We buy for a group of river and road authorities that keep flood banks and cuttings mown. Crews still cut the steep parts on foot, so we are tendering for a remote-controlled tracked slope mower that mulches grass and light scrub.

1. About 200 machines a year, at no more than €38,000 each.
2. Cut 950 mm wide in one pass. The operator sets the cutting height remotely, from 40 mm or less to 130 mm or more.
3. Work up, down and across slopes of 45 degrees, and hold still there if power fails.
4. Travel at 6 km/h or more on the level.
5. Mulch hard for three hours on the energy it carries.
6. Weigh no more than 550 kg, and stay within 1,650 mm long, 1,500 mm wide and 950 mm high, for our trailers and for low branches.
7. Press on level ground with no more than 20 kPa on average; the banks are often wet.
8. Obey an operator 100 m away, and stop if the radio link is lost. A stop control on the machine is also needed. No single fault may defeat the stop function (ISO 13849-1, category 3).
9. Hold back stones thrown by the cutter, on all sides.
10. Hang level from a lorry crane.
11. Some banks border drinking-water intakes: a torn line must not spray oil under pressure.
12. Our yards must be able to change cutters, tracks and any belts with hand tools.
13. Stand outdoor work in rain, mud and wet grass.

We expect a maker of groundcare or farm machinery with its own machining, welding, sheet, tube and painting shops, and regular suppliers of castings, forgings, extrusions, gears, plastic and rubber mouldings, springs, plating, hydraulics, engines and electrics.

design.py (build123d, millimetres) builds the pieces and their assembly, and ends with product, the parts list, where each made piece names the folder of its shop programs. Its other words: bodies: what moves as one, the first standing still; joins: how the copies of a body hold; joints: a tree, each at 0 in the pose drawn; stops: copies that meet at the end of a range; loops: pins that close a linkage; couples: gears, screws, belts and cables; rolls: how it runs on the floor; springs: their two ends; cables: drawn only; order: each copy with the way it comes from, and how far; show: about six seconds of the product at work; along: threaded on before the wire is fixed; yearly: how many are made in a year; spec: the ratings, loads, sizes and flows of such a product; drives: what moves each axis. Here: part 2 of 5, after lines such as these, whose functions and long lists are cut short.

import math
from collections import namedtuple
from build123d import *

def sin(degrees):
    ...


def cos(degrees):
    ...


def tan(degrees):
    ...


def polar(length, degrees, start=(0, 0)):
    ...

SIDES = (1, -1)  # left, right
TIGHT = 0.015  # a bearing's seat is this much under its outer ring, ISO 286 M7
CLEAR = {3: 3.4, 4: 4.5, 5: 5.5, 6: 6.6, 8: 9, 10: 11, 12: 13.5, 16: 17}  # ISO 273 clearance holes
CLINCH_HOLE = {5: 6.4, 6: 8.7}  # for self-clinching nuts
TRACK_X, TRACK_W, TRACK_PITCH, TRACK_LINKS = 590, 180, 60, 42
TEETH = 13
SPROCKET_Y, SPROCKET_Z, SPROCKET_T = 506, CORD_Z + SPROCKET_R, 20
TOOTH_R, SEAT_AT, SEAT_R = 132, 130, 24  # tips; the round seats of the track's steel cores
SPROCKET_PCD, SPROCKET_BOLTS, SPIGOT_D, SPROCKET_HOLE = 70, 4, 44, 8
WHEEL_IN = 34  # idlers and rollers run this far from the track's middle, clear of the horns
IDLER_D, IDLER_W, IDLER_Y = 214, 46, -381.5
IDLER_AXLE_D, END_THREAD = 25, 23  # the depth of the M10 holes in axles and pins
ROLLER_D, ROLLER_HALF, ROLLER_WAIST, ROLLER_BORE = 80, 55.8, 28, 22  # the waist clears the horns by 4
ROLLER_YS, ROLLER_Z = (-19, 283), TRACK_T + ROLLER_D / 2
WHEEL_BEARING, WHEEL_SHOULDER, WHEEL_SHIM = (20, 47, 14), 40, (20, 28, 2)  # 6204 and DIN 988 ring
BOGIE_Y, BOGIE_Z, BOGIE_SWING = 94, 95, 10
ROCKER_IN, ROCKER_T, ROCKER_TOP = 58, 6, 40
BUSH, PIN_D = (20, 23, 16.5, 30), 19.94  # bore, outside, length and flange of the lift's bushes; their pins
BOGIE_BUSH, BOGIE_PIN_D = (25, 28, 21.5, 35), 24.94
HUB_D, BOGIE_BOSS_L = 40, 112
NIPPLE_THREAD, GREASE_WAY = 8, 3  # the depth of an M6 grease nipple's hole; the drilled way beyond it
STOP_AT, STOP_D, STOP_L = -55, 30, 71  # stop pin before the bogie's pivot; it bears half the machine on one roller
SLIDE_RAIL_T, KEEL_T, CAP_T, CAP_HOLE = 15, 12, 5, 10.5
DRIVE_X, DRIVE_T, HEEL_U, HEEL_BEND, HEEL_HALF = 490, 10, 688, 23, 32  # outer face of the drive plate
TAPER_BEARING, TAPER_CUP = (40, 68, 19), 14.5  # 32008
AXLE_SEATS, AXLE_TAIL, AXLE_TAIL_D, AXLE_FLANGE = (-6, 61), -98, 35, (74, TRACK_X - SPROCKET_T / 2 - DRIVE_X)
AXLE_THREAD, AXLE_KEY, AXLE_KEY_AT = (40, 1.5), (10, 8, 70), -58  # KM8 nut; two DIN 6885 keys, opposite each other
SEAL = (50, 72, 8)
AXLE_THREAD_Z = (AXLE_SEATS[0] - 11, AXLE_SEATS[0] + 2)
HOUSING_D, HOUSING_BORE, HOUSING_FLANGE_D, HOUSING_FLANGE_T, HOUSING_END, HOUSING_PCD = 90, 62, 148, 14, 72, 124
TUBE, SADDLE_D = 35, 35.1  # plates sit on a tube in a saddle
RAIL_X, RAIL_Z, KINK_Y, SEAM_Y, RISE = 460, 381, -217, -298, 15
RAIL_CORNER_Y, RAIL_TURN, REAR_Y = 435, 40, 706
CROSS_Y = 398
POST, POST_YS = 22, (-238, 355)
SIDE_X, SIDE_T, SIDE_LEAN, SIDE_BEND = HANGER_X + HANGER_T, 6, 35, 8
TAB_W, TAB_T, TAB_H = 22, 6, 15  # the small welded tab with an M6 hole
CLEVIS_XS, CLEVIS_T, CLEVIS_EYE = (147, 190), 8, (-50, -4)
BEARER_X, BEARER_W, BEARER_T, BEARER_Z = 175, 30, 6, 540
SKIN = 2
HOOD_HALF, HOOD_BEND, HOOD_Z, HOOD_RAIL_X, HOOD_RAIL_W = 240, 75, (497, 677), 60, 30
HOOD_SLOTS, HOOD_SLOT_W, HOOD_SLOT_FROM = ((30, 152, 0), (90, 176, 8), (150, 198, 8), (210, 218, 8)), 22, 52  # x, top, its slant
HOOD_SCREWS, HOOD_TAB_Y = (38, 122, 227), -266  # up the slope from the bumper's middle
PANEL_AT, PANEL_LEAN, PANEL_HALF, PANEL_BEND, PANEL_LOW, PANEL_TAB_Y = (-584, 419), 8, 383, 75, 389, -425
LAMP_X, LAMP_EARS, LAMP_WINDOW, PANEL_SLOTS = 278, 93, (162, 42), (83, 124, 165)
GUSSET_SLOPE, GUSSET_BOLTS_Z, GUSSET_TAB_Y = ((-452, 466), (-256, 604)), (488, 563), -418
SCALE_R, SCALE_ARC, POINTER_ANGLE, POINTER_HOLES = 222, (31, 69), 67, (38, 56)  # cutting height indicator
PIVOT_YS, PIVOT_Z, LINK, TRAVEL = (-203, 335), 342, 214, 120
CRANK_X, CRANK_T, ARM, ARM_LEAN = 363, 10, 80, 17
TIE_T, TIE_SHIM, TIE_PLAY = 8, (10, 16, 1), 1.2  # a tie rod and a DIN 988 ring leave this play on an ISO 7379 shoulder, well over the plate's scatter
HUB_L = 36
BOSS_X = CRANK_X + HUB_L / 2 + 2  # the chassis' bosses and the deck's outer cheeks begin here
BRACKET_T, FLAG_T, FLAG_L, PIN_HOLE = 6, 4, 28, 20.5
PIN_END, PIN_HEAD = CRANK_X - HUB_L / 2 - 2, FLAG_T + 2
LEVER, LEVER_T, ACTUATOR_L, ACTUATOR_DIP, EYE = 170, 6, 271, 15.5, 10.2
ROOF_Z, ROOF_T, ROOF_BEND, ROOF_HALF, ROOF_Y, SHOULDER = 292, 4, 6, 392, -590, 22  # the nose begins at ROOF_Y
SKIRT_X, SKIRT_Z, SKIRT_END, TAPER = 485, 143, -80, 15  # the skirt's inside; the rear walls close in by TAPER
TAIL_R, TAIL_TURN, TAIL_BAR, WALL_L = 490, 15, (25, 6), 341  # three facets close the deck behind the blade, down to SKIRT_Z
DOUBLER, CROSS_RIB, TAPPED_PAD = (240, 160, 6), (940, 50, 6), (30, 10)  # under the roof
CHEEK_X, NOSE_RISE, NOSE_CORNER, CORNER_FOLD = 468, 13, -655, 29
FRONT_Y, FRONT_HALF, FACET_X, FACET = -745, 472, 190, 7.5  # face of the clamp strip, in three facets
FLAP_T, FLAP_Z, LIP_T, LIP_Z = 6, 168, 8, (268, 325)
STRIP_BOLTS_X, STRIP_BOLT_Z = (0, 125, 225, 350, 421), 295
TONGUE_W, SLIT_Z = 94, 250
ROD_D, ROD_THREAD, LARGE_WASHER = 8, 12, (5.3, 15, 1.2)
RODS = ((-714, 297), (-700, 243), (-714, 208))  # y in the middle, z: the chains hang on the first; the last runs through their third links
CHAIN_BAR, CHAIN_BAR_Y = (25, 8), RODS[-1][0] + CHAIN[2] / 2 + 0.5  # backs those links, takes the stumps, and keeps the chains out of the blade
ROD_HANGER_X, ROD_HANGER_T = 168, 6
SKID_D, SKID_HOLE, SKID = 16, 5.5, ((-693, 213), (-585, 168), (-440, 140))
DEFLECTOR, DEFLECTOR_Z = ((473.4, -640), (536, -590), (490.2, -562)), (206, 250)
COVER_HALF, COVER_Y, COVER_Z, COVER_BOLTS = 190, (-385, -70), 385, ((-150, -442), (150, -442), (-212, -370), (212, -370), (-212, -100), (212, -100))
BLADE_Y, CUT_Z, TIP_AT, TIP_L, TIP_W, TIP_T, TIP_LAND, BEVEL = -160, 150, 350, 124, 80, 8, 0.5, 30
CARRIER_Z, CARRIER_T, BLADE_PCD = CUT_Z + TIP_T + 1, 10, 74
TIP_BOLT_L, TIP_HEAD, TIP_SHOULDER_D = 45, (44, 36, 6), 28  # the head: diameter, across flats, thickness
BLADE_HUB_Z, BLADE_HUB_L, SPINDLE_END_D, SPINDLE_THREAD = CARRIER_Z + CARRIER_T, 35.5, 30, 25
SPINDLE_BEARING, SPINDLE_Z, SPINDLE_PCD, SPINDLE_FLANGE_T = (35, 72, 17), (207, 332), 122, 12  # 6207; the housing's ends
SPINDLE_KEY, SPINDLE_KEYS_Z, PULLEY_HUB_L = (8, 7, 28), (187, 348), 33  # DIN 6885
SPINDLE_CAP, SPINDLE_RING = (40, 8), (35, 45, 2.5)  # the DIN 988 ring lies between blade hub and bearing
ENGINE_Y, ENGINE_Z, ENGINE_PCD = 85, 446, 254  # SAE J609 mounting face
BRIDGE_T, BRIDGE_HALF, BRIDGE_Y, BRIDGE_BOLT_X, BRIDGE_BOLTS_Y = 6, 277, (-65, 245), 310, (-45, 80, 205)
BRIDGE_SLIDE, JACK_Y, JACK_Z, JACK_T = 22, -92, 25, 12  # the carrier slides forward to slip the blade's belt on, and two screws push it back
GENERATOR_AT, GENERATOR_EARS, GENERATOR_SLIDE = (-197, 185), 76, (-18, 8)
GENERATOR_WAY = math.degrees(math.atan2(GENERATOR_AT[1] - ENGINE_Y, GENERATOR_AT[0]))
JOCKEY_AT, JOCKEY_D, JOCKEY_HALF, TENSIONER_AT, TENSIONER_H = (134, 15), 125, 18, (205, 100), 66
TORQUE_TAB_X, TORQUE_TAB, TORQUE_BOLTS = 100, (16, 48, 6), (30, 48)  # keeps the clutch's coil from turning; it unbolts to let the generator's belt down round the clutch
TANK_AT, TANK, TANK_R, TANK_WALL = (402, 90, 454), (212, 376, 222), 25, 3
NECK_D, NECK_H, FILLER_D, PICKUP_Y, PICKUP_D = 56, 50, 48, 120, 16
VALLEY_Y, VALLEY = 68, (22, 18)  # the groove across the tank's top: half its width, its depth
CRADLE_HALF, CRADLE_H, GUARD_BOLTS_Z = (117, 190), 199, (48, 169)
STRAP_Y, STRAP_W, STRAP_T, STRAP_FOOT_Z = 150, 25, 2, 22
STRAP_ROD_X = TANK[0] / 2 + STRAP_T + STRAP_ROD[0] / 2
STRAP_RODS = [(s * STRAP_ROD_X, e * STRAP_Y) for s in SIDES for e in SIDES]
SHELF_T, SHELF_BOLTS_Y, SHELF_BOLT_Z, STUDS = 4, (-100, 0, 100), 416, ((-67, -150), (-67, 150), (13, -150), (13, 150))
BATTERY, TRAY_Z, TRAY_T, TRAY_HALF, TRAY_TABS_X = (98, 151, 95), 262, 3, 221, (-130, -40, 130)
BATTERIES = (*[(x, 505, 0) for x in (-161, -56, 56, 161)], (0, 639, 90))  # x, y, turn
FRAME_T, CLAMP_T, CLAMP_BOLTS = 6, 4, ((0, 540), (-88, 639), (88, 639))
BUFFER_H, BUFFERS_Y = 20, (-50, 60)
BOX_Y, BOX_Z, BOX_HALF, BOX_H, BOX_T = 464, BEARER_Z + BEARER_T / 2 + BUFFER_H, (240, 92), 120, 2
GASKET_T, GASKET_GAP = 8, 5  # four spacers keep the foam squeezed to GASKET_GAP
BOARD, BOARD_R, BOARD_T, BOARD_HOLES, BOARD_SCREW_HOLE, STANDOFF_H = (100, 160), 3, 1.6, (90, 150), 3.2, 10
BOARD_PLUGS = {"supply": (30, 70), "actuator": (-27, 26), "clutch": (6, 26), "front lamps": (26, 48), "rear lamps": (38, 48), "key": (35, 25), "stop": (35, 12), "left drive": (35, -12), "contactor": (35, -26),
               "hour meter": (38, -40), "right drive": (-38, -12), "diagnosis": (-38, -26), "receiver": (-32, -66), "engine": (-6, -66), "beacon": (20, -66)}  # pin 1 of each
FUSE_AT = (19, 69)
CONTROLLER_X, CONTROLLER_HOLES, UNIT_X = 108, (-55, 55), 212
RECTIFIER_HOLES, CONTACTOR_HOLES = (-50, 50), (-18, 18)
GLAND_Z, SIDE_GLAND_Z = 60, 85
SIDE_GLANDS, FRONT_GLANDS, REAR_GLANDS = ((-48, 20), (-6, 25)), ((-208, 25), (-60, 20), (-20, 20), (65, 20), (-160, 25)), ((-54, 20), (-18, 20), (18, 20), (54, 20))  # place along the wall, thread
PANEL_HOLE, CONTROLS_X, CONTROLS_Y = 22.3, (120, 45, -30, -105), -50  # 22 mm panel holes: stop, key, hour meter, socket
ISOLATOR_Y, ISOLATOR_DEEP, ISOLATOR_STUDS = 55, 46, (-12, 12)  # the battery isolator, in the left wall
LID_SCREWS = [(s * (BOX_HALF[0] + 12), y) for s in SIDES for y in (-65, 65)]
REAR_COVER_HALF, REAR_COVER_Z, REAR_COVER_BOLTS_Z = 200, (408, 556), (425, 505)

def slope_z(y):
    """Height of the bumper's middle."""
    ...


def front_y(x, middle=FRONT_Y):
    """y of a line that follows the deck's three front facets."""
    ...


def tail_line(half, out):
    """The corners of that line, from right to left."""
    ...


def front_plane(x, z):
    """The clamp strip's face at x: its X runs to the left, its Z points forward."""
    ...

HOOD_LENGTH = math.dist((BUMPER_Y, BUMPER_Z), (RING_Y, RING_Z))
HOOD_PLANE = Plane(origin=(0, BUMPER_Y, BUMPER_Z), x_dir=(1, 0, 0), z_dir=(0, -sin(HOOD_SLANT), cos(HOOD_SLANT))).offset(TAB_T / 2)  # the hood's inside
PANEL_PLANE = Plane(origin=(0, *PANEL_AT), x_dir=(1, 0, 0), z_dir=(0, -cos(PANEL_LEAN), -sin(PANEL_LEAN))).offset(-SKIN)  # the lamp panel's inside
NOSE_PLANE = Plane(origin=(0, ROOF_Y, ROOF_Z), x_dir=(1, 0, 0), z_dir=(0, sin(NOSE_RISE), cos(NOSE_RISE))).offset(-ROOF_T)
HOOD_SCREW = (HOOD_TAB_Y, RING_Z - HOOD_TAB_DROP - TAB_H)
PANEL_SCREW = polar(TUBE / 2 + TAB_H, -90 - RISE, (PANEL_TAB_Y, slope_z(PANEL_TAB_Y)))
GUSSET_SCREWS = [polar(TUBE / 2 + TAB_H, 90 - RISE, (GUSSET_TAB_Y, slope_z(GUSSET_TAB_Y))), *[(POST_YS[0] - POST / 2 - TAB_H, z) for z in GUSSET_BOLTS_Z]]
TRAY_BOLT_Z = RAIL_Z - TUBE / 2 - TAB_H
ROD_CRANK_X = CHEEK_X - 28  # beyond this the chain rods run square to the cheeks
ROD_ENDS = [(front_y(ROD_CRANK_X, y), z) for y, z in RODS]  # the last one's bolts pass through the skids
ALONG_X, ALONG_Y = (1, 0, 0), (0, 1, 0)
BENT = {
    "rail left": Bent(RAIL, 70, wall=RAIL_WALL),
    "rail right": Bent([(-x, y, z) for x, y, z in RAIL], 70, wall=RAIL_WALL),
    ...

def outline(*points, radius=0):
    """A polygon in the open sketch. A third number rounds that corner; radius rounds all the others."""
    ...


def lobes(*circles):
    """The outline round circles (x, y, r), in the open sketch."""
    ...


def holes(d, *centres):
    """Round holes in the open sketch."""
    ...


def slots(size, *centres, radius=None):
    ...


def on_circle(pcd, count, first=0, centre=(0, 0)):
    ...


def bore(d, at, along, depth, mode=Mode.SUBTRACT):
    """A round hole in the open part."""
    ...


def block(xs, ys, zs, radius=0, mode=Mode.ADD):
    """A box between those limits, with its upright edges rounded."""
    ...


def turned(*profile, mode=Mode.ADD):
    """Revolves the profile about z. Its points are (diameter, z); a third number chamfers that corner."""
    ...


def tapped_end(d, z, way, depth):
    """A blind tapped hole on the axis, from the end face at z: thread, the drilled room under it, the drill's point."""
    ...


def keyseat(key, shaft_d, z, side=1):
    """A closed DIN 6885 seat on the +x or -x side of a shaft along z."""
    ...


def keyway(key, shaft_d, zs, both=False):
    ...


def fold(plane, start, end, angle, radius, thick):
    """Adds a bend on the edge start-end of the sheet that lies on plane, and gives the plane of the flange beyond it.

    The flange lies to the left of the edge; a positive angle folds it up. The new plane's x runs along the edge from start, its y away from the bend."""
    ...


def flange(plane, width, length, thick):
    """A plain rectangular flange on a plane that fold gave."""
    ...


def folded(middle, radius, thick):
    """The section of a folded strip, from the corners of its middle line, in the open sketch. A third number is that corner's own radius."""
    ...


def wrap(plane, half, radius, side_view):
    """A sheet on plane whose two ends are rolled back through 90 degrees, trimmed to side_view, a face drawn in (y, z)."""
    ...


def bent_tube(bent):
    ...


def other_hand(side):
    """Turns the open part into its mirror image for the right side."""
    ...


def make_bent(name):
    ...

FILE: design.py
def make_bearing_spacer():
    length = IDLER_W - 2 * WHEEL_BEARING[2]
    with BuildPart() as tube:  # between an idler's inner rings
        turned((20.5, 0), (WHEEL_SHIM[1], 0, 0.5), (WHEEL_SHIM[1], length, 0.5), (20.5, length))
    return tube.part


def make_end_cap():
    with BuildPart() as cap:  # its land touches a bearing's inner ring only
        turned((CAP_HOLE, 0), (26, 0), (26, 1), (44, 1), (44, CAP_T, 1.5), (CAP_HOLE, CAP_T))
    return cap.part


def make_roller():
    seat, deep = WHEEL_BEARING[1] - TIGHT, WHEEL_BEARING[2]
    half = [(ROLLER_BORE, ROLLER_HALF - deep - 1), (WHEEL_SHOULDER, ROLLER_HALF - deep - 1), (WHEEL_SHOULDER, ROLLER_HALF - deep), (seat, ROLLER_HALF - deep), (seat, ROLLER_HALF, 0.5), (ROLLER_D, ROLLER_HALF, 2), (ROLLER_D, WHEEL_IN), (ROLLER_WAIST, WHEEL_IN)]
    with BuildPart() as roller:
        turned(*half, *[(p[0], -p[1], *p[2:]) for p in reversed(half)])
    return roller.part


ROCKER_EYES = [(y - BOGIE_Y, ROLLER_Z - BOGIE_Z) for y in ROLLER_YS]


def make_rocker(side):
    (front, z), (rear, _) = ROCKER_EYES
    start, end = front - 27, rear + 2
    with BuildPart() as rocker:
        with BuildSketch(Plane.YZ):
            outline((start, ROCKER_TOP), (start, z - 29, 24), ((front + rear) / 2, z - 7, 700), (rear + 27, z - 29, 24), (rear + 27, 14, 30), (end, ROCKER_TOP))
            holes(16.3, (0, 0))
            holes(10.5, *ROCKER_EYES)
        extrude(amount=ROCKER_T)
        with BuildSketch(fold(Plane.YZ, (start, ROCKER_TOP), (end, ROCKER_TOP), -40, 8, ROCKER_T)):
            outline((0, 0), (end - start, 0), (end - start - 16, 26, 6), (4, 26, 4))
        extrude(amount=ROCKER_T)
        other_hand(side)
    return rocker.part


def make_rocker_left():
    return make_rocker(1)


def make_rocker_right():
    return make_rocker(-1)


def make_inner_rocker():
    reach = BOGIE_SWING - 0.25
    with BuildPart() as rocker:
        with BuildSketch():
            lobes((*ROCKER_EYES[0], 24), (*ROCKER_EYES[1], 24), (STOP_AT, 0, 38))
            holes(16.3, (0, 0))
            holes(10.5, *ROCKER_EYES)
            SlotArc(Edge.make_circle(-STOP_AT, start_angle=180 - reach, end_angle=180 + reach), STOP_D + 0.5, mode=Mode.SUBTRACT)
        extrude(amount=ROCKER_T)
    return rocker.part


BOGIE_PIN_END = ROCKER_IN + ROCKER_T + 26


def make_bogie_pin():
    half = [(BOGIE_PIN_D, ROCKER_IN, 0.3), (16, ROCKER_IN), (16, BOGIE_PIN_END, 1.5), (0, BOGIE_PIN_END)]
    with BuildPart() as pin:
        turned(*[(p[0], -p[1], *p[2:]) for p in reversed(half)], *half)
    return pin.part


# ================================================================ track drives

def make_sprocket():
    with BuildPart() as sprocket:
        with BuildSketch():
            Circle(TOOTH_R)
            holes(2 * SEAT_R, *on_circle(2 * SEAT_AT, TEETH, 180 / TEETH - 90))
            holes(SPIGOT_D + 0.3, (0, 0))
            holes(CLEAR[12], *on_circle(SPROCKET_PCD, SPROCKET_BOLTS, 60))
            holes(SPROCKET_HOLE, *on_circle(176, 6, 30))
            with BuildSketch(mode=Mode.PRIVATE) as window:
                outline((54, -14), (90, -29), (90, 29), (54, 14), radius=10)
            with PolarLocations(0, 6):
                add(window.sketch, mode=Mode.SUBTRACT)
        extrude(amount=SPROCKET_T)
    return sprocket.part


def make_drive_axle():
    outer, (back, face), seat = AXLE_SEATS[1], AXLE_FLANGE, TAPER_BEARING[0] + 0.01
    with BuildPart() as axle:
        turned((0, AXLE_TAIL), (AXLE_TAIL_D, AXLE_TAIL, 1), (AXLE_TAIL_D, AXLE_THREAD_Z[0]), (seat, AXLE_THREAD_Z[0], 1), (seat, outer),
               (SEAL[0], outer, 1), (SEAL[0], back), (96, back, 1), (96, face, 1), (SPIGOT_D, face), (SPIGOT_D, face + 8, 1), (0, face + 8))
        for side in SIDES:
            keyseat(AXLE_KEY, AXLE_TAIL_D, AXLE_KEY_AT, side)
        for x, y in on_circle(SPROCKET_PCD, SPROCKET_BOLTS, 60):
            bore(12, (x, y, back), (0, 0, 1), face - back)
    return axle.part


def make_axle_housing():
    (inner, outer), seat, wide = AXLE_SEATS, TAPER_BEARING[1] - TIGHT, TAPER_BEARING[2]
    with BuildPart() as housing:
        turned((seat, -DRIVE_T + 1, 0.5), (HOUSING_D, -DRIVE_T + 1, 1), (HOUSING_D, 0), (HOUSING_FLANGE_D, 0, 1), (HOUSING_FLANGE_D, HOUSING_FLANGE_T, 1), (HOUSING_D, HOUSING_FLANGE_T), (HOUSING_D, HOUSING_END, 1),
               (SEAL[1], HOUSING_END, 0.5), (SEAL[1], outer + 2), (seat, outer + 2, 0.5), (seat, outer - wide), (HOUSING_BORE, outer - wide), (HOUSING_BORE, inner + wide), (seat, inner + wide))
        for x, y in on_circle(HOUSING_PCD, 6, 30):
            bore(CLEAR[10], (x, y, 0), (0, 0, 1), HOUSING_FLANGE_T)
    return housing.part


# ================================================================ deck, one weldment

SHOULDER_FROM = (ROOF_HALF + ROOF_BEND * sin(SHOULDER), ROOF_Z - ROOF_T - ROOF_BEND * (1 - cos(SHOULDER)))  # (x, z) of its underside
SHOULDER_L = (SKIRT_X - ROOF_BEND * (1 - sin(SHOULDER)) - SHOULDER_FROM[0]) / cos(SHOULDER)
SKIRT_TOP = SHOULDER_FROM[1] - SHOULDER_L * sin(SHOULDER) - ROOF_BEND * cos(SHOULDER)
EAVES = 7  # the roof stands over the rear walls and the tail by this much
SPINDLE_BOLTS, BRIDGE_BOLTS = on_circle(SPINDLE_PCD, 6), [(s * BRIDGE_BOLT_X, y) for s in SIDES for y in BRIDGE_BOLTS_Y]


def eaves_y(x):
    return SKIRT_END + (SKIRT_X + EAVES - x) / tan(TAPER)


def under_shoulder(x):
    """(x, z) of a point just under the roof's sloping side."""
    return x, SHOULDER_FROM[1] - (x - SHOULDER_FROM[0]) * tan(SHOULDER) - 0.1


def make_deck_roof():
    front, base, rear = ROOF_Y, Plane.XY.offset(ROOF_Z - ROOF_T), tail_line(ROOF_HALF, ROOF_T + EAVES)
    corner = rear[0][1]
    with BuildPart() as roof:
        with BuildSketch(base):
            outline((-ROOF_HALF, front), (ROOF_HALF, front), *reversed(rear))
            holes(HOUSING_D + 0.5, (0, BLADE_Y))
            holes(CLEAR[10], *on_circle(SPINDLE_PCD, 6, 0, (0, BLADE_Y)), TENSIONER_AT, *BRIDGE_BOLTS)
            holes(CLINCH_HOLE[6], *COVER_BOLTS)
        extrude(amount=ROOF_T)
        for s in SIDES:
            ends = [(s * ROOF_HALF, corner), (s * ROOF_HALF, front)][::s]
            along = lambda y, start=ends[0][1], s=s: s * (start - y)
            shoulder = fold(base, *ends, -SHOULDER, ROOF_BEND, ROOF_T)
            with BuildSketch(shoulder):
                outline((along(front), 0), (along(corner), 0), (along(corner), 9), (along(eaves_y(SKIRT_X - 2)), SHOULDER_L), (along(front), SHOULDER_L))
            extrude(amount=ROOF_T)
            ends = [(along(SKIRT_END), SHOULDER_L), (along(front), SHOULDER_L)][::s]
            skirt = fold(shoulder, *ends, SHOULDER - 90, ROOF_BEND, ROOF_T)
            down = lambda y, z, start=SKIRT_END if s > 0 else front, s=s: (s * (start - y), SKIRT_TOP - z)
            edge = lambda y: SKID[1][1] + (y - SKID[1][0]) * (SKID[2][1] - SKID[1][1]) / (SKID[2][0] - SKID[1][0]) + 6.6  # it rests on the skid
            with BuildSketch(skirt):
                outline(down(front, SKIRT_TOP), down(SKIRT_END, SKIRT_TOP), down(SKIRT_END, SKIRT_Z), down(SKID[2][0] + 20, SKIRT_Z), down(SKID[1][0] + 10, edge(SKID[1][0] + 10)), down(front, edge(front) + 3))
            extrude(amount=ROOF_T)
    return roof.part


def make_deck_wall():
    top = lambda along: (along, under_shoulder(SKIRT_X - along * sin(TAPER))[1])
    with BuildPart() as wall:
        with BuildSketch():
            outline((0, SKIRT_Z), (WALL_L, SKIRT_Z), top(WALL_L), top(20), (0, SKIRT_TOP - 1))
        extrude(amount=ROOF_T)
    return wall.part


WALL_R = SKIRT_X * cos(TAPER) + (SKIRT_END - BLADE_Y) * sin(TAPER) - ROOF_T  # from the blade's axis to a rear wall's inside
TAIL_HALF = (WALL_R * cos(TAIL_TURN) - (TAIL_R + ROOF_T) * sin(TAPER)) / cos(TAPER + TAIL_TURN)  # where the tail's outside meets it


def make_deck_tail():
    with BuildPart() as tail:
        with BuildSketch(Plane.XY.offset(SKIRT_Z)):
            folded(tail_line(TAIL_HALF - ROOF_T / 2 * sin(TAIL_TURN), ROOF_T / 2), ROOF_BEND, ROOF_T)
        extrude(amount=ROOF_Z - ROOF_T - 0.2 - SKIRT_Z)
    return tail.part


def make_tail_bar():
    width, thick = TAIL_BAR
    with BuildPart() as bar:  # keeps the tail from being bent into the blade when the machine backs into a stump
        with BuildSketch():
            outline(*tail_line(TAIL_HALF - 4, ROOF_T), *[(*p, 6) for p in reversed(tail_line(TAIL_HALF - 4, ROOF_T + width))])
        extrude(amount=thick)
    return bar.part


def make_spindle_doubler():
    with BuildPart() as plate:
        with BuildSketch():
            RectangleRounded(*DOUBLER[:2], 6)
            holes(HOUSING_D + 0.5, (0, 0))
            holes(CLEAR[10], *SPINDLE_BOLTS)
        extrude(amount=-DOUBLER[2])
    return plate.part


def make_cross_rib():
    (length, deep, thick), top = CROSS_RIB, ROOF_Z - ROOF_T
    half = [(length / 2, top - deep, 4), under_shoulder(length / 2), under_shoulder(SHOULDER_FROM[0]), (ROOF_HALF - 1, top)]
    with BuildPart() as rib:  # one before and one behind the doubler carry the spindle to the deck's sides
        with BuildSketch(Plane.XZ):
            outline(*half, *[(-p[0], *p[1:]) for p in reversed(half)])
        extrude(amount=thick / 2, both=True)
    return rib.part


def make_tapped_pad():
    side, thick = TAPPED_PAD
    with BuildPart() as plate:  # with these, carrier and tensioner are loosened from above
        with BuildSketch():
            RectangleRounded(side, side, 4)
            holes(10, (0, 0))
        extrude(amount=-thick)
    return plate.part


def make_jack_lug():
    with BuildPart() as lug:
        with BuildSketch():
            outline((-20, 0), (20, 0), (11, JACK_Z + 12, 8), (-11, JACK_Z + 12, 8))
            holes(8, (0, JACK_Z))
        extrude(amount=JACK_T)
    return lug.part


LIP_BACK = FRONT_Y + SKIN + FLAP_T + LIP_T


def make_deck_nose():
    reach = lambda x, y: (x, (y - ROOF_Y + ROOF_T * sin(NOSE_RISE)) / cos(NOSE_RISE))
    rear, side = Vector(ROOF_HALF - 2, 0), Vector(reach(CHEEK_X, NOSE_CORNER))
    half = [tuple(rear)[:2], tuple(side)[:2], reach(CHEEK_X, front_y(CHEEK_X, LIP_BACK) + 0.1), reach(FACET_X - 1, LIP_BACK + 0.05)]
    way = (side - rear).normalized()
    start, end = rear + way * 8, side - way * 6
    length = (end - start).length
    with BuildPart() as nose:
        with BuildSketch():
            outline(*half, *[(-x, y) for x, y in reversed(half)])
        extrude(amount=ROOF_T)
        for s in SIDES:  # the corners fold down to meet the roof's shoulders
            with BuildSketch(fold(Plane.XY, *[(s * p.X, p.Y) for p in (start, end)][::s], -CORNER_FOLD, ROOF_BEND, ROOF_T)):
                outline((0, 0), (length, 0), (length / 2 + s * 8, 52, 2))
            extrude(amount=ROOF_T)
    return nose.part


def make_deck_filler():
    with BuildPart() as strip:  # closes the step between cheek and skirt
        block((0, SKIRT_X - CHEEK_X), (SKID[1][1] + 14, SKIRT_TOP), (0, ROOF_T))
    return strip.part


def make_deck_cheek():
    front, rear = front_y(CHEEK_X + ROOF_T, LIP_BACK) + 0.1, ROOF_Y
    nose = lambda y: ROOF_Z + (ROOF_Y - y) * tan(NOSE_RISE)
    with BuildPart() as cheek:
        with BuildSketch():
            outline((front, nose(front)), (front, SKID[0][1] - 14, 6), (rear, SKID[1][1] - 2), (rear, ROOF_Z - (CHEEK_X - ROOF_HALF) * tan(SHOULDER)), (NOSE_CORNER, nose(NOSE_CORNER)))
            holes(CLEAR[5], *ROD_ENDS)
        extrude(amount=ROOF_T)
    return cheek.part


def make_rod_hanger():
    front, low, step = RODS[0][0] - 1, RODS[-1][1] - 14, RODS[-1][1] + CHAIN_BAR[1] / 2
    nose = lambda y: (y, NOSE_PLANE.origin.Z + (NOSE_PLANE.origin.Y - y) * tan(NOSE_RISE))
    with BuildPart() as hanger:  # its notches back the chain rods, and its step holds the chain bar
        with BuildSketch():
            outline(nose(front), (front, low, 3), (CHAIN_BAR_Y, low, 3), (CHAIN_BAR_Y, step), (CHAIN_BAR_Y + CHAIN_BAR[0], step), nose(front + 110))
            for y, z in RODS:
                slots((40, ROD_D + 0.5), (y - 20 + ROD_D / 2 + 0.25, z))
        extrude(amount=ROD_HANGER_T)
    return hanger.part


def make_chain_bar():
    width, thick = CHAIN_BAR
    edge = lambda y: [(s * x, front_y(min(x, ROD_CRANK_X), y)) for s in SIDES for x in (CHEEK_X, ROD_CRANK_X, FACET_X)[::s]]
    with BuildPart() as bar:
        with BuildSketch():
            outline(*edge(CHAIN_BAR_Y + width), *reversed(edge(CHAIN_BAR_Y)))
        extrude(amount=thick / 2, both=True)
    return bar.part


def faceted(behind, thick, radius, zs, half=FRONT_HALF):
    """A sheet in the deck's three front facets, that far behind the strip's face."""
    middle, knee = FRONT_Y + behind + thick / 2, FACET_X - (behind + thick / 2) * tan(FACET / 2)
    end = middle + (half - knee) * tan(FACET)
    with BuildSketch(Plane.XY.offset(zs[0]), mode=Mode.PRIVATE) as section:
        folded([(-half, end), (-knee, middle), (knee, middle), (half, end)], radius, thick)
    extrude(section.sketch, amount=zs[1] - zs[0])


STRIP_BOLTS = sorted({s * x for s in SIDES for x in STRIP_BOLTS_X})


def strip_holes(d):
    for x in STRIP_BOLTS:
        face = front_plane(x, STRIP_BOLT_Z)
        bore(d, face.origin, -face.z_dir, 20)


def make_deck_lip():
    with BuildPart() as lip:
        faceted(SKIN + FLAP_T, LIP_T, 12, LIP_Z)
        strip_holes(8)
    return lip.part


def make_deflector():
    low, high = DEFLECTOR_Z
    with BuildPart() as wedge:
        with BuildSketch():
            folded(DEFLECTOR, 5, ROOF_T)
        extrude(amount=(high - low) / 2, both=True)
    return wedge.part


def make_deflector_cap():
    (_, front), nose, (_, rear) = DEFLECTOR
    cheek, skirt = CHEEK_X + ROOF_T, SKIRT_X + ROOF_T
    with BuildPart() as cap:
        with BuildSketch():
            outline((cheek, front - 2), (nose[0] + 1, nose[1], 7), (skirt + 1, rear), (skirt + 1, ROOF_Y - 0.5), (cheek, ROOF_Y - 0.5))
        extrude(amount=ROOF_T)
    return cap.part


def make_skid():
    with BuildPart() as skid:
        bent_tube(BENT["skid"])
        bore(SKID_HOLE, (-SKID_D, *ROD_ENDS[-1]), ALONG_X, 2 * SKID_D)
    return skid.part


BRACKET_SLOPE = ((-92, -20), (-38, 22))  # the bracket's sloping front, about its pin


def make_bracket_cheek():
    low = ROOF_Z - PIVOT_Z
    with BuildPart() as cheek:
        with BuildSketch():
            outline((-117, low), (62, low), (16, 22, 14), *reversed(BRACKET_SLOPE))
            holes(PIN_HOLE, (0, 0))
            holes(6, (0, -FLAG_L))
            slots((34, 20), (-14, low))
        extrude(amount=BRACKET_T)
    return cheek.part


def make_bracket_web():
    half = HUB_L / 2 + 2
    with BuildPart() as web:
        block((-half, half), (0, math.dist(*BRACKET_SLOPE)), (-ROOF_T, 0))
    return web.part


# ================================================================ guards on the deck

def make_front_flap():
    slits = [s * (k + 0.5) * TONGUE_W for s in SIDES for k in range(5)]
    with BuildPart() as flap:
        faceted(SKIN, FLAP_T, 20, (FLAP_Z, LIP_Z[1]), FRONT_HALF - 4)
        strip_holes(CLEAR[8])
        for x in slits:
            with BuildSketch(front_plane(x, SLIT_Z)):
                Circle(3)
                Rectangle(3, SLIT_Z - FLAP_Z, align=(Align.CENTER, Align.MAX))
            extrude(amount=-20, mode=Mode.SUBTRACT)
    return flap.part


def make_clamp_strip():
    top, relief = LIP_Z[1] - 1, 5
    with BuildPart() as strip:
        faceted(0, SKIN, 26, (LIP_Z[0], top))
        strip_holes(CLEAR[8])
        outer = (FRONT_HALF - FACET_X) / cos(FACET) - 1
        for x, (start, end) in ((0, (relief - FACET_X, FACET_X - relief)), (FACET_X, (relief, outer)), (-FACET_X, (-outer, -relief))):
            lid = fold(front_plane(x, top).offset(-SKIN), (start, 0), (end, 0), -90, SKIN, SKIN)  # covers the flap's top edge
            flange(lid, end - start, FLAP_T + LIP_T, SKIN)
    return strip.part


def make_chain_rod():
    end = Vector(BENT["chain rod"].corners[0])
    with BuildPart() as rod:
        bent_tube(BENT["chain rod"])
        for s in SIDES:
            bore(5, (s * end.X, end.Y, 0), (-s, 0, 0), ROD_THREAD)
            bore(4.2, (s * end.X, end.Y, 0), (-s, 0, 0), ROD_THREAD + 3)
    return rod.part


def make_belt_cover():
    (front, rear), r, base = COVER_Y, SKIN, Plane.XY.offset(COVER_Z - SKIN)
    drop, slope, foot = COVER_Z - ROOF_Z - 2 * (SKIN + r), 66, 28
    slant = (COVER_Z - ROOF_Z - SKIN - (2 * r + SKIN) * (1 - cos(slope))) / sin(slope)
    with BuildPart() as cover:
        block((-COVER_HALF, COVER_HALF), COVER_Y, (COVER_Z - SKIN, COVER_Z))
        for s in SIDES:
            wall = fold(base, *[(s * COVER_HALF, rear), (s * COVER_HALF, front + 4)][::s], -90, r, SKIN)
            flange(wall, rear - front - 4, drop, SKIN)
            flange(fold(wall, (0, drop), (rear - front - 4, drop), 90, r, SKIN), rear - front - 4, foot, SKIN)
        width = 2 * COVER_HALF - 4
        nose = fold(base, (width / 2, front), (-width / 2, front), -slope, r, SKIN)
        flange(nose, width, slant, SKIN)
        flange(fold(nose, (0, slant), (width, slant), slope, r, SKIN), width, foot - 4, SKIN)
        for x, y in COVER_BOLTS:
            bore(CLEAR[6] + 0.9, (x, y, ROOF_Z), (0, 0, 1), SKIN)
    return cover.part


# ================================================================ blade and its drive

def make_spindle_housing():
    (low, high), seat, deep, top = [z - ROOF_Z for z in SPINDLE_Z], SPINDLE_BEARING[1] - TIGHT, SPINDLE_BEARING[2], SPINDLE_FLANGE_T
    with BuildPart() as housing:
        turned((seat, low, 0.5), (HOUSING_D, low, 1), (HOUSING_D, 0), (HOUSING_FLANGE_D, 0, 1), (HOUSING_FLANGE_D, top, 1), (HOUSING_D, top), (HOUSING_D, high, 1), (seat, high, 0.5), (seat, high - deep), (64, high - deep), (64, low + deep), (seat, low + deep))
        for x, y in SPINDLE_BOLTS:
            bore(CLEAR[10], (x, y, 0), (0, 0, 1), top)
    return housing.part


def make_spindle():
    (low, high), (seat, _, deep), end = SPINDLE_Z, SPINDLE_BEARING, SPINDLE_END_D - 0.02
    bottom, top, seat = BLADE_HUB_Z + 1, high + PULLEY_HUB_L - 1, seat + 0.01
    with BuildPart() as spindle:
        turned((0, bottom), (end, bottom, 1), (end, low - 2), (seat, low - 2, 0.5), (seat, low + deep), (42, low + deep, 0.5),
               (42, high - deep, 0.5), (seat, high - deep), (seat, high - 0.5, 0.5), (end, high - 0.5), (end, top, 1), (0, top))
        tapped_end(12, bottom, 1, SPINDLE_THREAD)
        tapped_end(12, top, -1, SPINDLE_THREAD)
        for z in SPINDLE_KEYS_Z:
            keyseat(SPINDLE_KEY, SPINDLE_END_D, z)
    return spindle.part


def make_spindle_cap():
    with BuildPart() as cap:
        with BuildSketch():
            Circle(SPINDLE_CAP[0] / 2)
            holes(12.5, (0, 0))
        extrude(amount=SPINDLE_CAP[1])
    return cap.part


def make_blade_hub():
    with BuildPart() as hub:  # its rim stands round the housing, so that grass can't wrap the spindle
        turned((SPINDLE_END_D, 0, 0.5), (108, 0, 1), (108, BLADE_HUB_L + 12, 1), (HOUSING_D + 6, BLADE_HUB_L + 12), (HOUSING_D + 6, BLADE_HUB_L), (SPINDLE_END_D, BLADE_HUB_L, 0.5))
        keyway(SPINDLE_KEY, SPINDLE_END_D, (0, BLADE_HUB_L))
        for x, y in on_circle(BLADE_PCD, 4, 45):
            bore(12, (x, y, 0), (0, 0, 1), BLADE_HUB_L)
    return hub.part


def make_blade_carrier():
    with BuildPart() as bar:
        with BuildSketch():
            lobes((-TIP_AT, 0, 34), (0, 0, 62), (TIP_AT, 0, 34), (0, 0, 62))
            holes(42, (0, 0))
            holes(12.5, *on_circle(BLADE_PCD, 4, 45))
            holes(16.3, (-TIP_AT, 0), (TIP_AT, 0))
        extrude(amount=CARRIER_T)
    return bar.part


def make_blade_tip(bevelled=True):
    half, neck = TIP_W / 2, 27
    with BuildPart() as tip:  # cuts with either edge, so it can be turned when one is blunt
        with BuildSketch():
            outline((-neck - 3, -neck, 24), (36, -neck, 10), (52, -half), (TIP_L, -half), (TIP_L, half), (52, half), (36, neck, 10), (-neck - 3, neck, 24))
            holes(TIP_SHOULDER_D + 0.2, (0, 0))
        extrude(amount=TIP_T)
        for s in SIDES if bevelled else ():
            with BuildSketch(Plane.YZ):
                outline((s * half, TIP_LAND), (s * half, TIP_T), (s * (half - (TIP_T - TIP_LAND) / tan(BEVEL)), TIP_T))
            extrude(amount=TIP_L, mode=Mode.SUBTRACT)
    return tip.part


def make_tip_bolt():
    (head, flats, thick), shoulder = TIP_HEAD, CARRIER_Z - CUT_Z
    with BuildPart() as bolt:  # the nut draws its whole shoulder against the carrier, which leaves the tip free to swing
        turned((0, -thick), (head, -thick, 1), (head, 0), (TIP_SHOULDER_D, 0), (TIP_SHOULDER_D, shoulder, 0.3), (16, shoulder), (16, TIP_BOLT_L, 1.5), (0, TIP_BOLT_L))
        for s in SIDES:
            block((-head, head), sorted((s * flats / 2, s * head)), (-thick, 0), mode=Mode.SUBTRACT)
    return bolt.part


ENGINE_BOLTS = on_circle(ENGINE_PCD, 4, 45, (0, ENGINE_Y))
GENERATOR_BOLTS = on_circle(2 * GENERATOR_EARS, 2, GENERATOR_WAY + 90, GENERATOR_AT)

def make_engine_carrier():
    (front, rear), top, foot = BRIDGE_Y, ENGINE_Z - BRIDGE_T / 2, ROOF_Z + BRIDGE_T / 2
    toe = BRIDGE_BOLT_X + 19
    with BuildPart() as bridge:
        with BuildSketch(Plane.XZ.offset(-rear)):
            folded([(-toe, foot), (-BRIDGE_HALF, foot), (-BRIDGE_HALF, top), (BRIDGE_HALF, top), (BRIDGE_HALF, foot), (toe, foot)], 8, BRIDGE_T)
        extrude(amount=rear - front)
        with BuildSketch(Plane.XY.offset(ENGINE_Z)):
            outline((-250, rear), (-70, rear), (-100, rear + 27, 10), (-235, rear + 27, 10))  # under the generator
        extrude(amount=-BRIDGE_T)
        with BuildSketch(Plane.XY.offset(ENGINE_Z)):
            with Locations((0, ENGINE_Y)):
                Circle(65)
            with Locations(*ENGINE_BOLTS):
                Circle(CLEAR[10] / 2)
            for width, centres in ((102, [GENERATOR_AT]), (CLEAR[10], GENERATOR_BOLTS)):  # the generator slides here to take and tension its belt
                with Locations(*[polar(sum(GENERATOR_SLIDE) / 2, GENERATOR_WAY, p) for p in centres]):
                    SlotCenterToCenter(GENERATOR_SLIDE[1] - GENERATOR_SLIDE[0], width, rotation=GENERATOR_WAY)
            with Locations((195, ENGINE_Y + 5)):  # the tensioner's bolt is reached through this
                RectangleRounded(80, 200, 20)
            with Locations(*[(TORQUE_TAB_X, ENGINE_Y + y) for y in TORQUE_BOLTS]):
                Circle(2.5)
        extrude(amount=-BRIDGE_T, mode=Mode.SUBTRACT)
        with BuildSketch(Plane.YZ):
            with Locations(*[((a + b) / 2, (top + foot) / 2) for a, b in zip(BRIDGE_BOLTS_Y, BRIDGE_BOLTS_Y[1:])]):
                RectangleRounded(96, 76, 20)
        extrude(amount=toe, both=True, mode=Mode.SUBTRACT)
        with BuildSketch(Plane.XY.offset(ROOF_Z)):
            with Locations(*[(x, y + BRIDGE_SLIDE / 2 - 2) for x, y in BRIDGE_BOLTS]):
                SlotCenterToCenter(BRIDGE_SLIDE + 4, CLEAR[10], rotation=90)
        extrude(amount=BRIDGE_T, mode=Mode.SUBTRACT)
    return bridge.part


def make_torque_tab():
    width, length, thick = TORQUE_TAB
    with BuildPart() as tab:
        with BuildSketch(Plane.YZ):
            folded([(0, -length), (0, -thick / 2), (TORQUE_BOLTS[-1] + 10, -thick / 2)], 8, thick)
        extrude(amount=width / 2, both=True)
        for y in TORQUE_BOLTS:
            bore(CLEAR[5], (0, y, 0), (0, 0, -1), thick)
    return tab.part


# ================================================================ lift

ARM_TIP = polar(ARM, 90 - ARM_LEAN)


def make_lift_crank():
    with BuildPart() as crank:
        with BuildSketch():
            lobes((-LINK, 0, 27), (0, 0, 30))
            lobes((0, 0, 30), (*ARM_TIP, 16), (-95, 0, 18))
            holes(HUB_D + 0.3, (0, 0), (-LINK, 0))
            holes(8, ARM_TIP)
            holes(5, *[polar(r, 180 - POINTER_ANGLE) for r in POINTER_HOLES])
        extrude(amount=CRANK_T / 2, both=True)
    return crank.part


def make_crank_hub():
    with BuildPart() as hub:
        turned((BUSH[1], -HUB_L / 2, 0.5), (HUB_D, -HUB_L / 2, 0.5), (HUB_D, HUB_L / 2, 0.5), (BUSH[1], HUB_L / 2, 0.5))
    return hub.part


LIFT_SHAFT_HALF, LIFT_SHAFT_WALL = CRANK_X - HUB_L / 2, 8


def make_lift_shaft():
    with BuildPart() as shaft:
        Cylinder(HUB_D / 2, 2 * LIFT_SHAFT_HALF)
        Cylinder(HUB_D / 2 - LIFT_SHAFT_WALL, 2 * LIFT_SHAFT_HALF, mode=Mode.SUBTRACT)
    return shaft.part


def make_lift_lever():
    tip = polar(LEVER, 90 - ARM_LEAN)
    with BuildPart() as lever:
        with BuildSketch():
            lobes((0, 0, 30), (*tip, 14))
            holes(HUB_D + 0.3, (0, 0))
            holes(EYE, tip)
        extrude(amount=LEVER_T / 2, both=True)
    return lever.part


def make_tie_rod():
    length = PIVOT_YS[1] - PIVOT_YS[0]
    with BuildPart() as rod:
        with BuildSketch():
            SlotCenterPoint((length / 2, 0), (length, 0), 28)
            holes(EYE, (0, 0), (length, 0))
        extrude(amount=TIE_T)
    return rod.part


def pivot_pin(length):
    turned((0, -length), (PIN_D, -length, 1), (PIN_D, PIN_HEAD, 1), (0, PIN_HEAD))


DECK_PIN_MIDDLE = CRANK_X - BOSS_X - BRACKET_T


def make_deck_pin():
    with BuildPart() as pin:
        pivot_pin(BOSS_X + 2 * BRACKET_T - PIN_END)
        tapped_end(6, PIN_HEAD, -1, NIPPLE_THREAD)
        turned((0, 0), (GREASE_WAY, 0), (GREASE_WAY, DECK_PIN_MIDDLE - 3), (0, DECK_PIN_MIDDLE - 4), mode=Mode.SUBTRACT)  # the grease comes out between the two bushes
        bore(GREASE_WAY, (-PIN_D, 0, DECK_PIN_MIDDLE), ALONG_X, 2 * PIN_D)
    return pin.part


def make_chassis_pin():
    length = SIDE_X + SIDE_T - PIN_END
    with BuildPart() as pin:
        pivot_pin(length)
        tapped_end(10, -length, 1, END_THREAD)
    return pin.part


def make_pin_flag():
    with BuildPart() as flag:
        with BuildSketch():
            lobes((0, 0, 17), (0, -FLAG_L, 9))
            holes(20.1, (0, 0))
            holes(CLEAR[6], (0, -FLAG_L))
        extrude(amount=FLAG_T)
    return flag.part


def make_pointer():
    reach, jog = RAIL_X - 10 - CRANK_X - CRANK_T / 2, SCALE_R - 21
    with BuildPart() as pointer:
        with BuildSketch(Plane.XZ):
            folded([(POINTER_HOLES[0] - 8, SKIN / 2), (jog, SKIN / 2), (jog, reach), (SCALE_R + 12, reach)], SKIN, SKIN)
        extrude(amount=7, both=True)
        for r in POINTER_HOLES:
            bore(CLEAR[5], (r, 0, 0), (0, 0, 1), SKIN)
    return pointer.part


# ================================================================ stainless panels

def make_hood():
    (low, high), (y, z) = HOOD_Z, HOOD_SCREW
    with BuildSketch() as side_view:
        outline((-700, low), (-462, low, 40), (y + 13, z - 22, 14), (y + 13, high, 9), (-700, high))
    with BuildPart() as hood:
        wrap(HOOD_PLANE, HOOD_HALF, HOOD_BEND, side_view.face())
        with BuildSketch(HOOD_PLANE):
            for s in SIDES:
                for x, top, slant in HOOD_SLOTS:
                    a, b = s * (x - HOOD_SLOT_W / 2), s * (x + HOOD_SLOT_W / 2)
                    outline((a, HOOD_SLOT_FROM), (b, HOOD_SLOT_FROM), (b, top + slant / 2), (a, top - slant / 2), radius=2)
                with Locations((s * sum(CLEVIS_XS) / 2, HOOD_LENGTH - 26)):  # clears the clevis
                    RectangleRounded(CLEVIS_XS[1] - CLEVIS_XS[0] + 20, 52, 6)
                with Locations(*[(s * HOOD_RAIL_X, up) for up in HOOD_SCREWS]):
                    Circle(CLEAR[6] / 2)
        extrude(amount=2 * SKIN, both=True, mode=Mode.SUBTRACT)
        bore(7.5, (-RAIL_X, y, z), ALONG_X, 2 * RAIL_X)
    return hood.part


def make_lamp_panel():
    y, z = PANEL_SCREW
    top = lambda y: (y, slope_z(y) - 22)
    with BuildSketch() as side_view:
        outline((-650, PANEL_LOW), (y + 14, PANEL_LOW, 11), (*top(y + 14), 11), top(-650))
    with BuildPart() as panel:
        wrap(PANEL_PLANE, PANEL_HALF, PANEL_BEND, side_view.face())
        with BuildSketch(PANEL_PLANE):
            for s in SIDES:
                with Locations((s * LAMP_X, 0)):
                    RectangleRounded(*LAMP_WINDOW, 6)
                    with Locations((-LAMP_EARS, 0), (LAMP_EARS, 0)):
                        Circle(CLEAR[6] / 2)
                with Locations(*[(s * x, 0) for x in PANEL_SLOTS]):
                    RectangleRounded(15, 30, 3)
        extrude(amount=2 * SKIN, both=True, mode=Mode.SUBTRACT)
        bore(7.5, (-TRACK_X, y, z), ALONG_X, 2 * TRACK_X)
    return panel.part


def make_gusset(side):
    (low, high), post = GUSSET_SLOPE, POST_YS[0] - POST / 2 - 1.5
    floor = lambda y: (y, slope_z(y) + TUBE / 2 + 2)
    pivot, (first, last) = (PIVOT_YS[0], PIVOT_Z), SCALE_ARC
    with BuildPart() as gusset:
        with BuildSketch(Plane.YZ):
            outline(low, floor(low[0] + 3), (*floor(post - 30), 4), (post, floor(post)[1] + 36, 4), (post, high[1] - 8), high)
            holes(7, *GUSSET_SCREWS)
            SlotArc(Edge.make_three_point_arc(*[polar(SCALE_R, 180 - a, pivot) for a in (first, (first + last) / 2, last)]), 12, mode=Mode.SUBTRACT)
        extrude(amount=SKIN)
        flange(fold(Plane.YZ, low, high, -90, 6, SKIN), math.dist(low, high), 16, SKIN)  # the diagonal brace
        other_hand(side)
    return gusset.part


def make_gusset_left():
    return make_gusset(1)


def make_gusset_right():
    return make_gusset(-1)


# ================================================================ tanks; the origin is the middle of the tank's underside

def tank_body(inset=0):
    """The tank's outside, or with inset its inside."""
    (width, length, top), (half, deep), corner = TANK, VALLEY, TANK_R + 3
    with BuildSketch(Plane.YZ, mode=Mode.PRIVATE) as side_view:
        outline((-length / 2, 0), (length / 2, 0), (length / 2, top), (VALLEY_Y + half, top), (VALLEY_Y, top - deep, 12), (VALLEY_Y - half, top), (-length / 2, top), radius=corner)
        offset(amount=-inset)
    with BuildPart(mode=Mode.PRIVATE) as body:
        extrude(side_view.sketch, amount=width / 2 - inset, both=True)
        fillet(body.faces().filter_by(Axis.X).edges(), TANK_R - inset)
    return body.part


def make_tank():
    with BuildPart() as tank:
        add(tank_body())
        add(tank_body(TANK_WALL), mode=Mode.SUBTRACT)
        for d, y in ((FILLER_D, 0), (PICKUP_D, PICKUP_Y)):
            bore(d, (0, y, TANK[2]), (0, 0, -1), 10)
    return tank.part


SIGHT_SLOT, SIGHT_Z = (14, 75), (58, 146)


def make_tank_cradle():
    (half_x, half_y), r, corner = CRADLE_HALF, SKIN, 15
    floor, inner, outer, end = Plane.XY.offset(-SKIN), -half_x + SKIN + r, half_x - SKIN - corner, half_y - r
    ledge = STRAP_ROD_X + 11
    with BuildPart() as cradle:
        with BuildSketch(floor):
            outline((-ledge, -end, 4), (outer, -end), (outer, 22 - end), (ledge, 22 - end, 4), (ledge, end - 22, 4), (outer, end - 22), (outer, end), (-ledge, end, 4))
            holes(6, *STUDS)
            holes(7, *STRAP_RODS)
        extrude(amount=SKIN)
        for s in SIDES:
            ends = [(inner + 4, s * end), (outer - 4, s * end)][::s]
            wall, along = fold(floor, *ends, 90, r, SKIN), lambda x, start=ends[0][0], s=s: s * (x - start)
            with BuildSketch(wall):
                outline((along(inner + 4), 0), (along(outer - 4), 0), (along(outer - 4), 4), (along(outer), 4), (along(outer), CRADLE_H - r), (along(inner + 4), CRADLE_H - r, 8))
                slots(SIGHT_SLOT, *[(along(10), z) for z in SIGHT_Z])
            extrude(amount=SKIN)
            edge = [(along(outer), CRADLE_H - r), (along(outer), 4)][::s]
            height, length = CRADLE_H - r - 4, half_y - corner - STRAP_Y
            with BuildSketch(fold(wall, *edge, 90, corner, SKIN)):  # the guard's studs lie flush with its inside
                outline((0, 0), (height, 0), (height, length + 18, 5), (0, length + 18, 5))
                holes(6, *[(s * (edge[0][1] + r - z), length) for z in GUARD_BOLTS_Z])
            extrude(amount=SKIN)
    return cradle.part


def make_tank_guard():
    half = CRADLE_HALF[1] - 14
    with BuildPart() as guard:
        with BuildSketch():
            outline((-half, 5), (half + 14, 5), (half + 14, CRADLE_H), (-half, CRADLE_H), radius=2)
            holes(7, *[(s * STRAP_Y, z) for s in SIDES for z in GUARD_BOLTS_Z])
            slots(SIGHT_SLOT, *[(-78, z + SKIN) for z in SIGHT_Z])
        extrude(amount=SKIN)
    return guard.part


def make_tank_strap():
    x, top = TANK[0] / 2 + STRAP_T / 2, TANK[2] + STRAP_T / 2
    with BuildPart() as strap:  # it lies on the tank's top and flanks, and keeps its two rods off the wall
        with BuildSketch(Plane.XZ):
            folded([(-x, STRAP_FOOT_Z), (-x, top), (x, top), (x, STRAP_FOOT_Z)], TANK_R, STRAP_T)
        extrude(amount=STRAP_W / 2, both=True)
    return strap.part


def make_strap_rod():
    return make_bent("strap rod")


SHELF_X = RAIL_X - TUBE / 2  # the shelf's leg lies on the tank rail here


def make_tank_shelf():
    leg, top, bolt = SHELF_X + SHELF_T / 2 - TANK_AT[0], -SKIN - SHELF_T / 2, SHELF_BOLT_Z - TANK_AT[2]
    with BuildPart() as shelf:
        with BuildSketch(Plane.XZ):
            folded([(STUDS[0][0] - 16, top), (leg, top), (leg, bolt - 13)], 5, SHELF_T)
        extrude(amount=STRAP_Y + 18, both=True)
        for x, y in STUDS:
            bore(7, (x, y, 0), (0, 0, -1), 10)
        for y in SHELF_BOLTS_Y:
            bore(CLEAR[8], (0, y, bolt), ALONG_X, 2 * leg)
    return shelf.part


# ================================================================ battery tray, control box and rear cover

TRAY_Y = (CROSS_Y - TAB_T / 2, REAR_Y + TAB_T / 2)  # the walls' insides


def make_battery_tray():
    r, floor = TRAY_T, Plane.XY.offset(TRAY_Z)
    front, rear, half, bolt = TRAY_Y[0] + r, TRAY_Y[1] - r, TRAY_HALF - 6, TRAY_BOLT_Z - TRAY_Z - TRAY_T - r
    with BuildPart() as tray:
        with BuildSketch(floor):
            outline((-TRAY_HALF, front), (TRAY_HALF, front), (TRAY_HALF, rear), (-TRAY_HALF, rear))
            holes(CLEAR[8], *CLAMP_BOLTS)
            slots((70, 60), (-155, 645), (155, 645), radius=10)
        extrude(amount=TRAY_T)
        for s, y in ((-1, front), (1, rear)):
            with BuildSketch(fold(floor, (-s * half, y), (s * half, y), 90, r, TRAY_T)):
                outline((0, 0), (2 * half, 0), (2 * half, bolt + 11, 10), (0, bolt + 11, 10))
                holes(7, *[(half + s * x, bolt) for x in TRAY_TABS_X])
            extrude(amount=TRAY_T)
            flange(fold(floor, *[(s * TRAY_HALF, rear - 6), (s * TRAY_HALF, front + 6)][::s], 90, r, TRAY_T), rear - front - 12, 30, TRAY_T)
    return tray.part


def make_battery_frame():
    (front, rear), half = (TRAY_Y[0] + 12, TRAY_Y[1] - 8), TRAY_HALF - 2
    with BuildPart() as frame:  # a window round each battery
        with BuildSketch():
            outline((-half, front), (half, front), (half, 596), (100, 596), (100, rear), (-100, rear), (-100, 596), (-half, 596), radius=6)
            with Locations(*[Location((x, y), turn) for x, y, turn in BATTERIES]):
                RectangleRounded(BATTERY[0] + 1, BATTERY[1] + 1, 3, mode=Mode.SUBTRACT)
            holes(CLEAR[8], *CLAMP_BOLTS[1:])
            slots((20, 24), CLAMP_BOLTS[0], radius=2)
        extrude(amount=FRAME_T)
    return frame.part


def make_battery_clamp():
    (_, y0), (_, y1), (reach, _) = CLAMP_BOLTS
    half = [(195, y0 - 18), (195, y0 + 18), (18, y0 + 18), (18, y1 - 16), (reach + 14, y1 - 16), (reach + 14, y1 + 16)]
    with BuildPart() as clamp:
        with BuildSketch():
            outline(*half, *[(-x, y) for x, y in reversed(half)], radius=8)
            holes(CLEAR[8], *CLAMP_BOLTS)
        extrude(amount=CLAMP_T)
    return clamp.part


BOARD_POSTS = [(sx * BOARD_HOLES[0] / 2, sy * BOARD_HOLES[1] / 2) for sx in SIDES for sy in (-1, 0, 1)]
BUFFERS = [(s * BEARER_X, y) for s in SIDES for y in BUFFERS_Y]
CONTROLLER_SCREWS = [(s * CONTROLLER_X, y) for s in SIDES for y in CONTROLLER_HOLES]
UNIT_SCREWS = [*[(-UNIT_X, y) for y in RECTIFIER_HOLES], *[(UNIT_X, y) for y in CONTACTOR_HOLES]]


def make_control_box():
    r = t = BOX_T
    x, y, wall = BOX_HALF[0] - r - t, BOX_HALF[1] - r - t, BOX_H - r - t
    with BuildPart() as box:  # its four corners are filled with seam sealer before it is coated, which isn't drawn
        with BuildSketch():
            Rectangle(2 * x, 2 * y)
            holes(CLEAR[6], *BUFFERS)
            holes(CLEAR[5], *CONTROLLER_SCREWS, *UNIT_SCREWS)
            holes(4.2, *BOARD_POSTS)
        extrude(amount=t)
        for s, glands in ((-1, FRONT_GLANDS), (1, REAR_GLANDS)):
            long, short = x - 2, y - 2
            with BuildSketch(fold(Plane.XY, (-s * long, s * y), (s * long, s * y), 90, r, t)):
                outline((0, 0), (2 * long, 0), (2 * long, 3), (2 * long + 3.5, 3), (2 * long + 3.5, wall), (-3.5, wall), (-3.5, 3), (0, 3))
                for at, d in glands:
                    holes(d + 0.4, (long + s * at, GLAND_Z - r - t))
            extrude(amount=t)
            end = fold(Plane.XY, (s * x, s * short), (s * x, -s * short), 90, r, t)
            with BuildSketch(end):
                outline((0, 0), (2 * short, 0), (2 * short, 3), (2 * short + 3.5, 3), (2 * short + 3.5, wall - r - t), (-3.5, wall - r - t), (-3.5, 3), (0, 3))
                for at, d in SIDE_GLANDS:
                    holes(d + 0.4, (short - s * at, SIDE_GLAND_Z - r - t))
                if s > 0:
                    holes(PANEL_HOLE, (short - ISOLATOR_Y, SIDE_GLAND_Z - r - t))
            extrude(amount=t)
            with BuildSketch(fold(end, (-3.5, wall - r - t), (2 * short + 3.5, wall - r - t), -90, r, t)):
                outline((0, 0), (2 * short + 7, 0), (2 * short + 7, 19, 4), (0, 19, 4))
                holes(CLINCH_HOLE[5], *[(short + 3.5 + at, abs(across) - BOX_HALF[0] - r) for across, at in LID_SCREWS[:2]])
            extrude(amount=t)
    return box.part


def make_box_lid():
    y = BOX_HALF[1] + BOX_T + BOX_T / 2 + 0.5
    with BuildPart() as lid:
        with BuildSketch(Plane.YZ):
            folded([(-y, -14), (-y, BOX_T / 2), (y, BOX_T / 2), (y, -14)], BOX_T, BOX_T)
        extrude(amount=BOX_HALF[0] + 21, both=True)
        with BuildSketch():
            with Locations(*LID_SCREWS):
                Circle(CLEAR[5] / 2)
            with Locations(*[(x, CONTROLS_Y) for x in CONTROLS_X]):
                Circle(PANEL_HOLE / 2)
        extrude(amount=BOX_T, mode=Mode.SUBTRACT)
    return lid.part


def make_lid_gasket():
    x, y = BOX_HALF
    with BuildPart() as gasket:
        with BuildSketch():
            RectangleRounded(2 * (x + 21), 2 * y + 1, 2)
            RectangleRounded(2 * (x - 8), 2 * (y - 12), 8, mode=Mode.SUBTRACT)
            holes(10.5, *LID_SCREWS)
        extrude(amount=-GASKET_T)
    return gasket.part


def make_main_board():
    with BuildPart() as board:
        with BuildSketch():
            RectangleRounded(*BOARD, BOARD_R)
            holes(BOARD_SCREW_HOLE, *BOARD_POSTS)
            holes(2.4, (FUSE_AT[0] - 6.4, FUSE_AT[1] + 1.25))  # the pegs of fuse holder and supply socket
            holes(1.8, (BOARD_PLUGS["supply"][0] + 3.48, BOARD_PLUGS["supply"][1] - 8.47))
        extrude(amount=BOARD_T)
    return board.part


def make_rear_cover():
    (low, high), half, r = REAR_COVER_Z, REAR_COVER_HALF, 6
    back = Plane(origin=(0, REAR_Y + BEARER_T / 2, 0), x_dir=(-1, 0, 0), z_dir=ALONG_Y)
    with BuildPart() as cover:
        with BuildSketch(back):
            outline((-half, low), (half, low), (half, high), (-half, high))
            holes(7, *[(s * BEARER_X, z) for s in SIDES for z in REAR_COVER_BOLTS_Z])
            slots((130, 10), *[(s * 78, low + 40 + 24 * k) for s in SIDES for k in range(4)])
        extrude(amount=SKIN)
        width = 2 * half - 8
        with BuildSketch(fold(back, (-width / 2, high), (width / 2, high), -52, r, SKIN)):
            outline((0, 0), (width, 0), (width + 48, 70, 20), (width + 48, 180, 8), (-48, 180, 8), (-48, 70, 20))
            slots((130, 10), *[(width / 2 + s * 78, 40 + 24 * k) for s in SIDES for k in range(5)])
        extrude(amount=SKIN)
        for s in SIDES:
            with BuildSketch(fold(back, *[(s * half, high - 4), (s * half, low)][::s], RAIL_TURN - 90, r, SKIN)):
                outline((0, 0), (high - low - 4, 0), (high - low - 4, 105, 12), (0, 105, 12))
            extrude(amount=SKIN)
    return cover.part


# ================================================================ bought parts and units

HEXAGON = {5: (8, 3.5), 6: (10, 4), 8: (13, 5.3), 10: (16, 6.4), 12: (18, 7.5), 16: (24, 10)}  # ISO 4017: across flats, head
LOCK_NUT = {6: (5.2, 7), 8: (6.8, 9.2), 10: (8.4, 11.4), 12: (10.8, 14.4), 16: (14.8, 19.6)}  # ISO 7040: hexagon, overall
BUTTON = {5: (9.5, 2.75, 3), 6: (10.5, 3.3, 4), 8: (14, 4.4, 5)}  # ISO 7380: head, height, key
WASHERS = {8: (8.4, 16, 1.6), 16: (17, 30, 3)}  # ISO 7089


def hexagon(flats, z, height, mode=Mode.ADD):
    extrude(Face(Wire.make_polygon([(*p, z) for p in on_circle(flats / cos(30), 6)])), amount=height, mode=mode)


def shank(d, length):
    turned((0, 0), (d, 0), (d, -length, 0.1 * min(d, 6)), (0, -length))


def make_bolt(d, length):
    with BuildPart() as bolt:
        hexagon(HEXAGON[d][0], 0, HEXAGON[d][1])
        shank(d, length)
    return bolt.part


def make_flange_bolt(length):
    with BuildPart() as bolt:  # DIN 6921 M6
        turned((0, 0), (14.2, 0), (14.2, 1.1), (10, 2.4), (0, 2.4))
        hexagon(10, 2, 4.6)
        shank(6, length)
    return bolt.part


def make_button_screw(d, length):
    head, height, key = BUTTON[d]
    with BuildPart() as screw:
        turned((0, 0), (head, 0), (head, 0.15 * height), (0.84 * head, 0.58 * height), (0.56 * head, height), (0, height))
        shank(d, length)
        hexagon(key, 0.4 * height, height, Mode.SUBTRACT)
    return screw.part


def make_board_screw():
    with BuildPart() as screw:
        turned((0, 0), (5.6, 0), (5.6, 1.1), (3.2, 2.4), (0, 2.4))
        shank(3, 6)
    return screw.part


def make_shoulder_screw(d, length, thread_d, thread_l):
    with BuildPart() as screw:  # ISO 7379; the origin is on the shoulder's end
        turned((0, -thread_l), (thread_d, -thread_l, 0.6), (thread_d, 0), (d - 0.02, 0), (d - 0.02, length + 0.2), (d + 6, length + 0.2), (d + 6, length + thread_d - 1, 0.6), (0, length + thread_d - 1))
        hexagon(d / 2, length + 2, thread_d, Mode.SUBTRACT)
    return screw.part


def make_lock_nut(d):
    flats, (low, high) = HEXAGON[d][0], LOCK_NUT[d]
    with BuildPart() as nut:
        hexagon(flats, 0, low)
        turned((0, low), (0.94 * flats, low), (0.8 * flats, high), (0, high))
        bore(d, (0, 0, 0), (0, 0, 1), high)
    return nut.part


def make_ring(inside, outside, length):
    with BuildPart() as ring:
        turned((inside, 0), (outside, 0), (outside, length), (inside, length))
    return ring.part
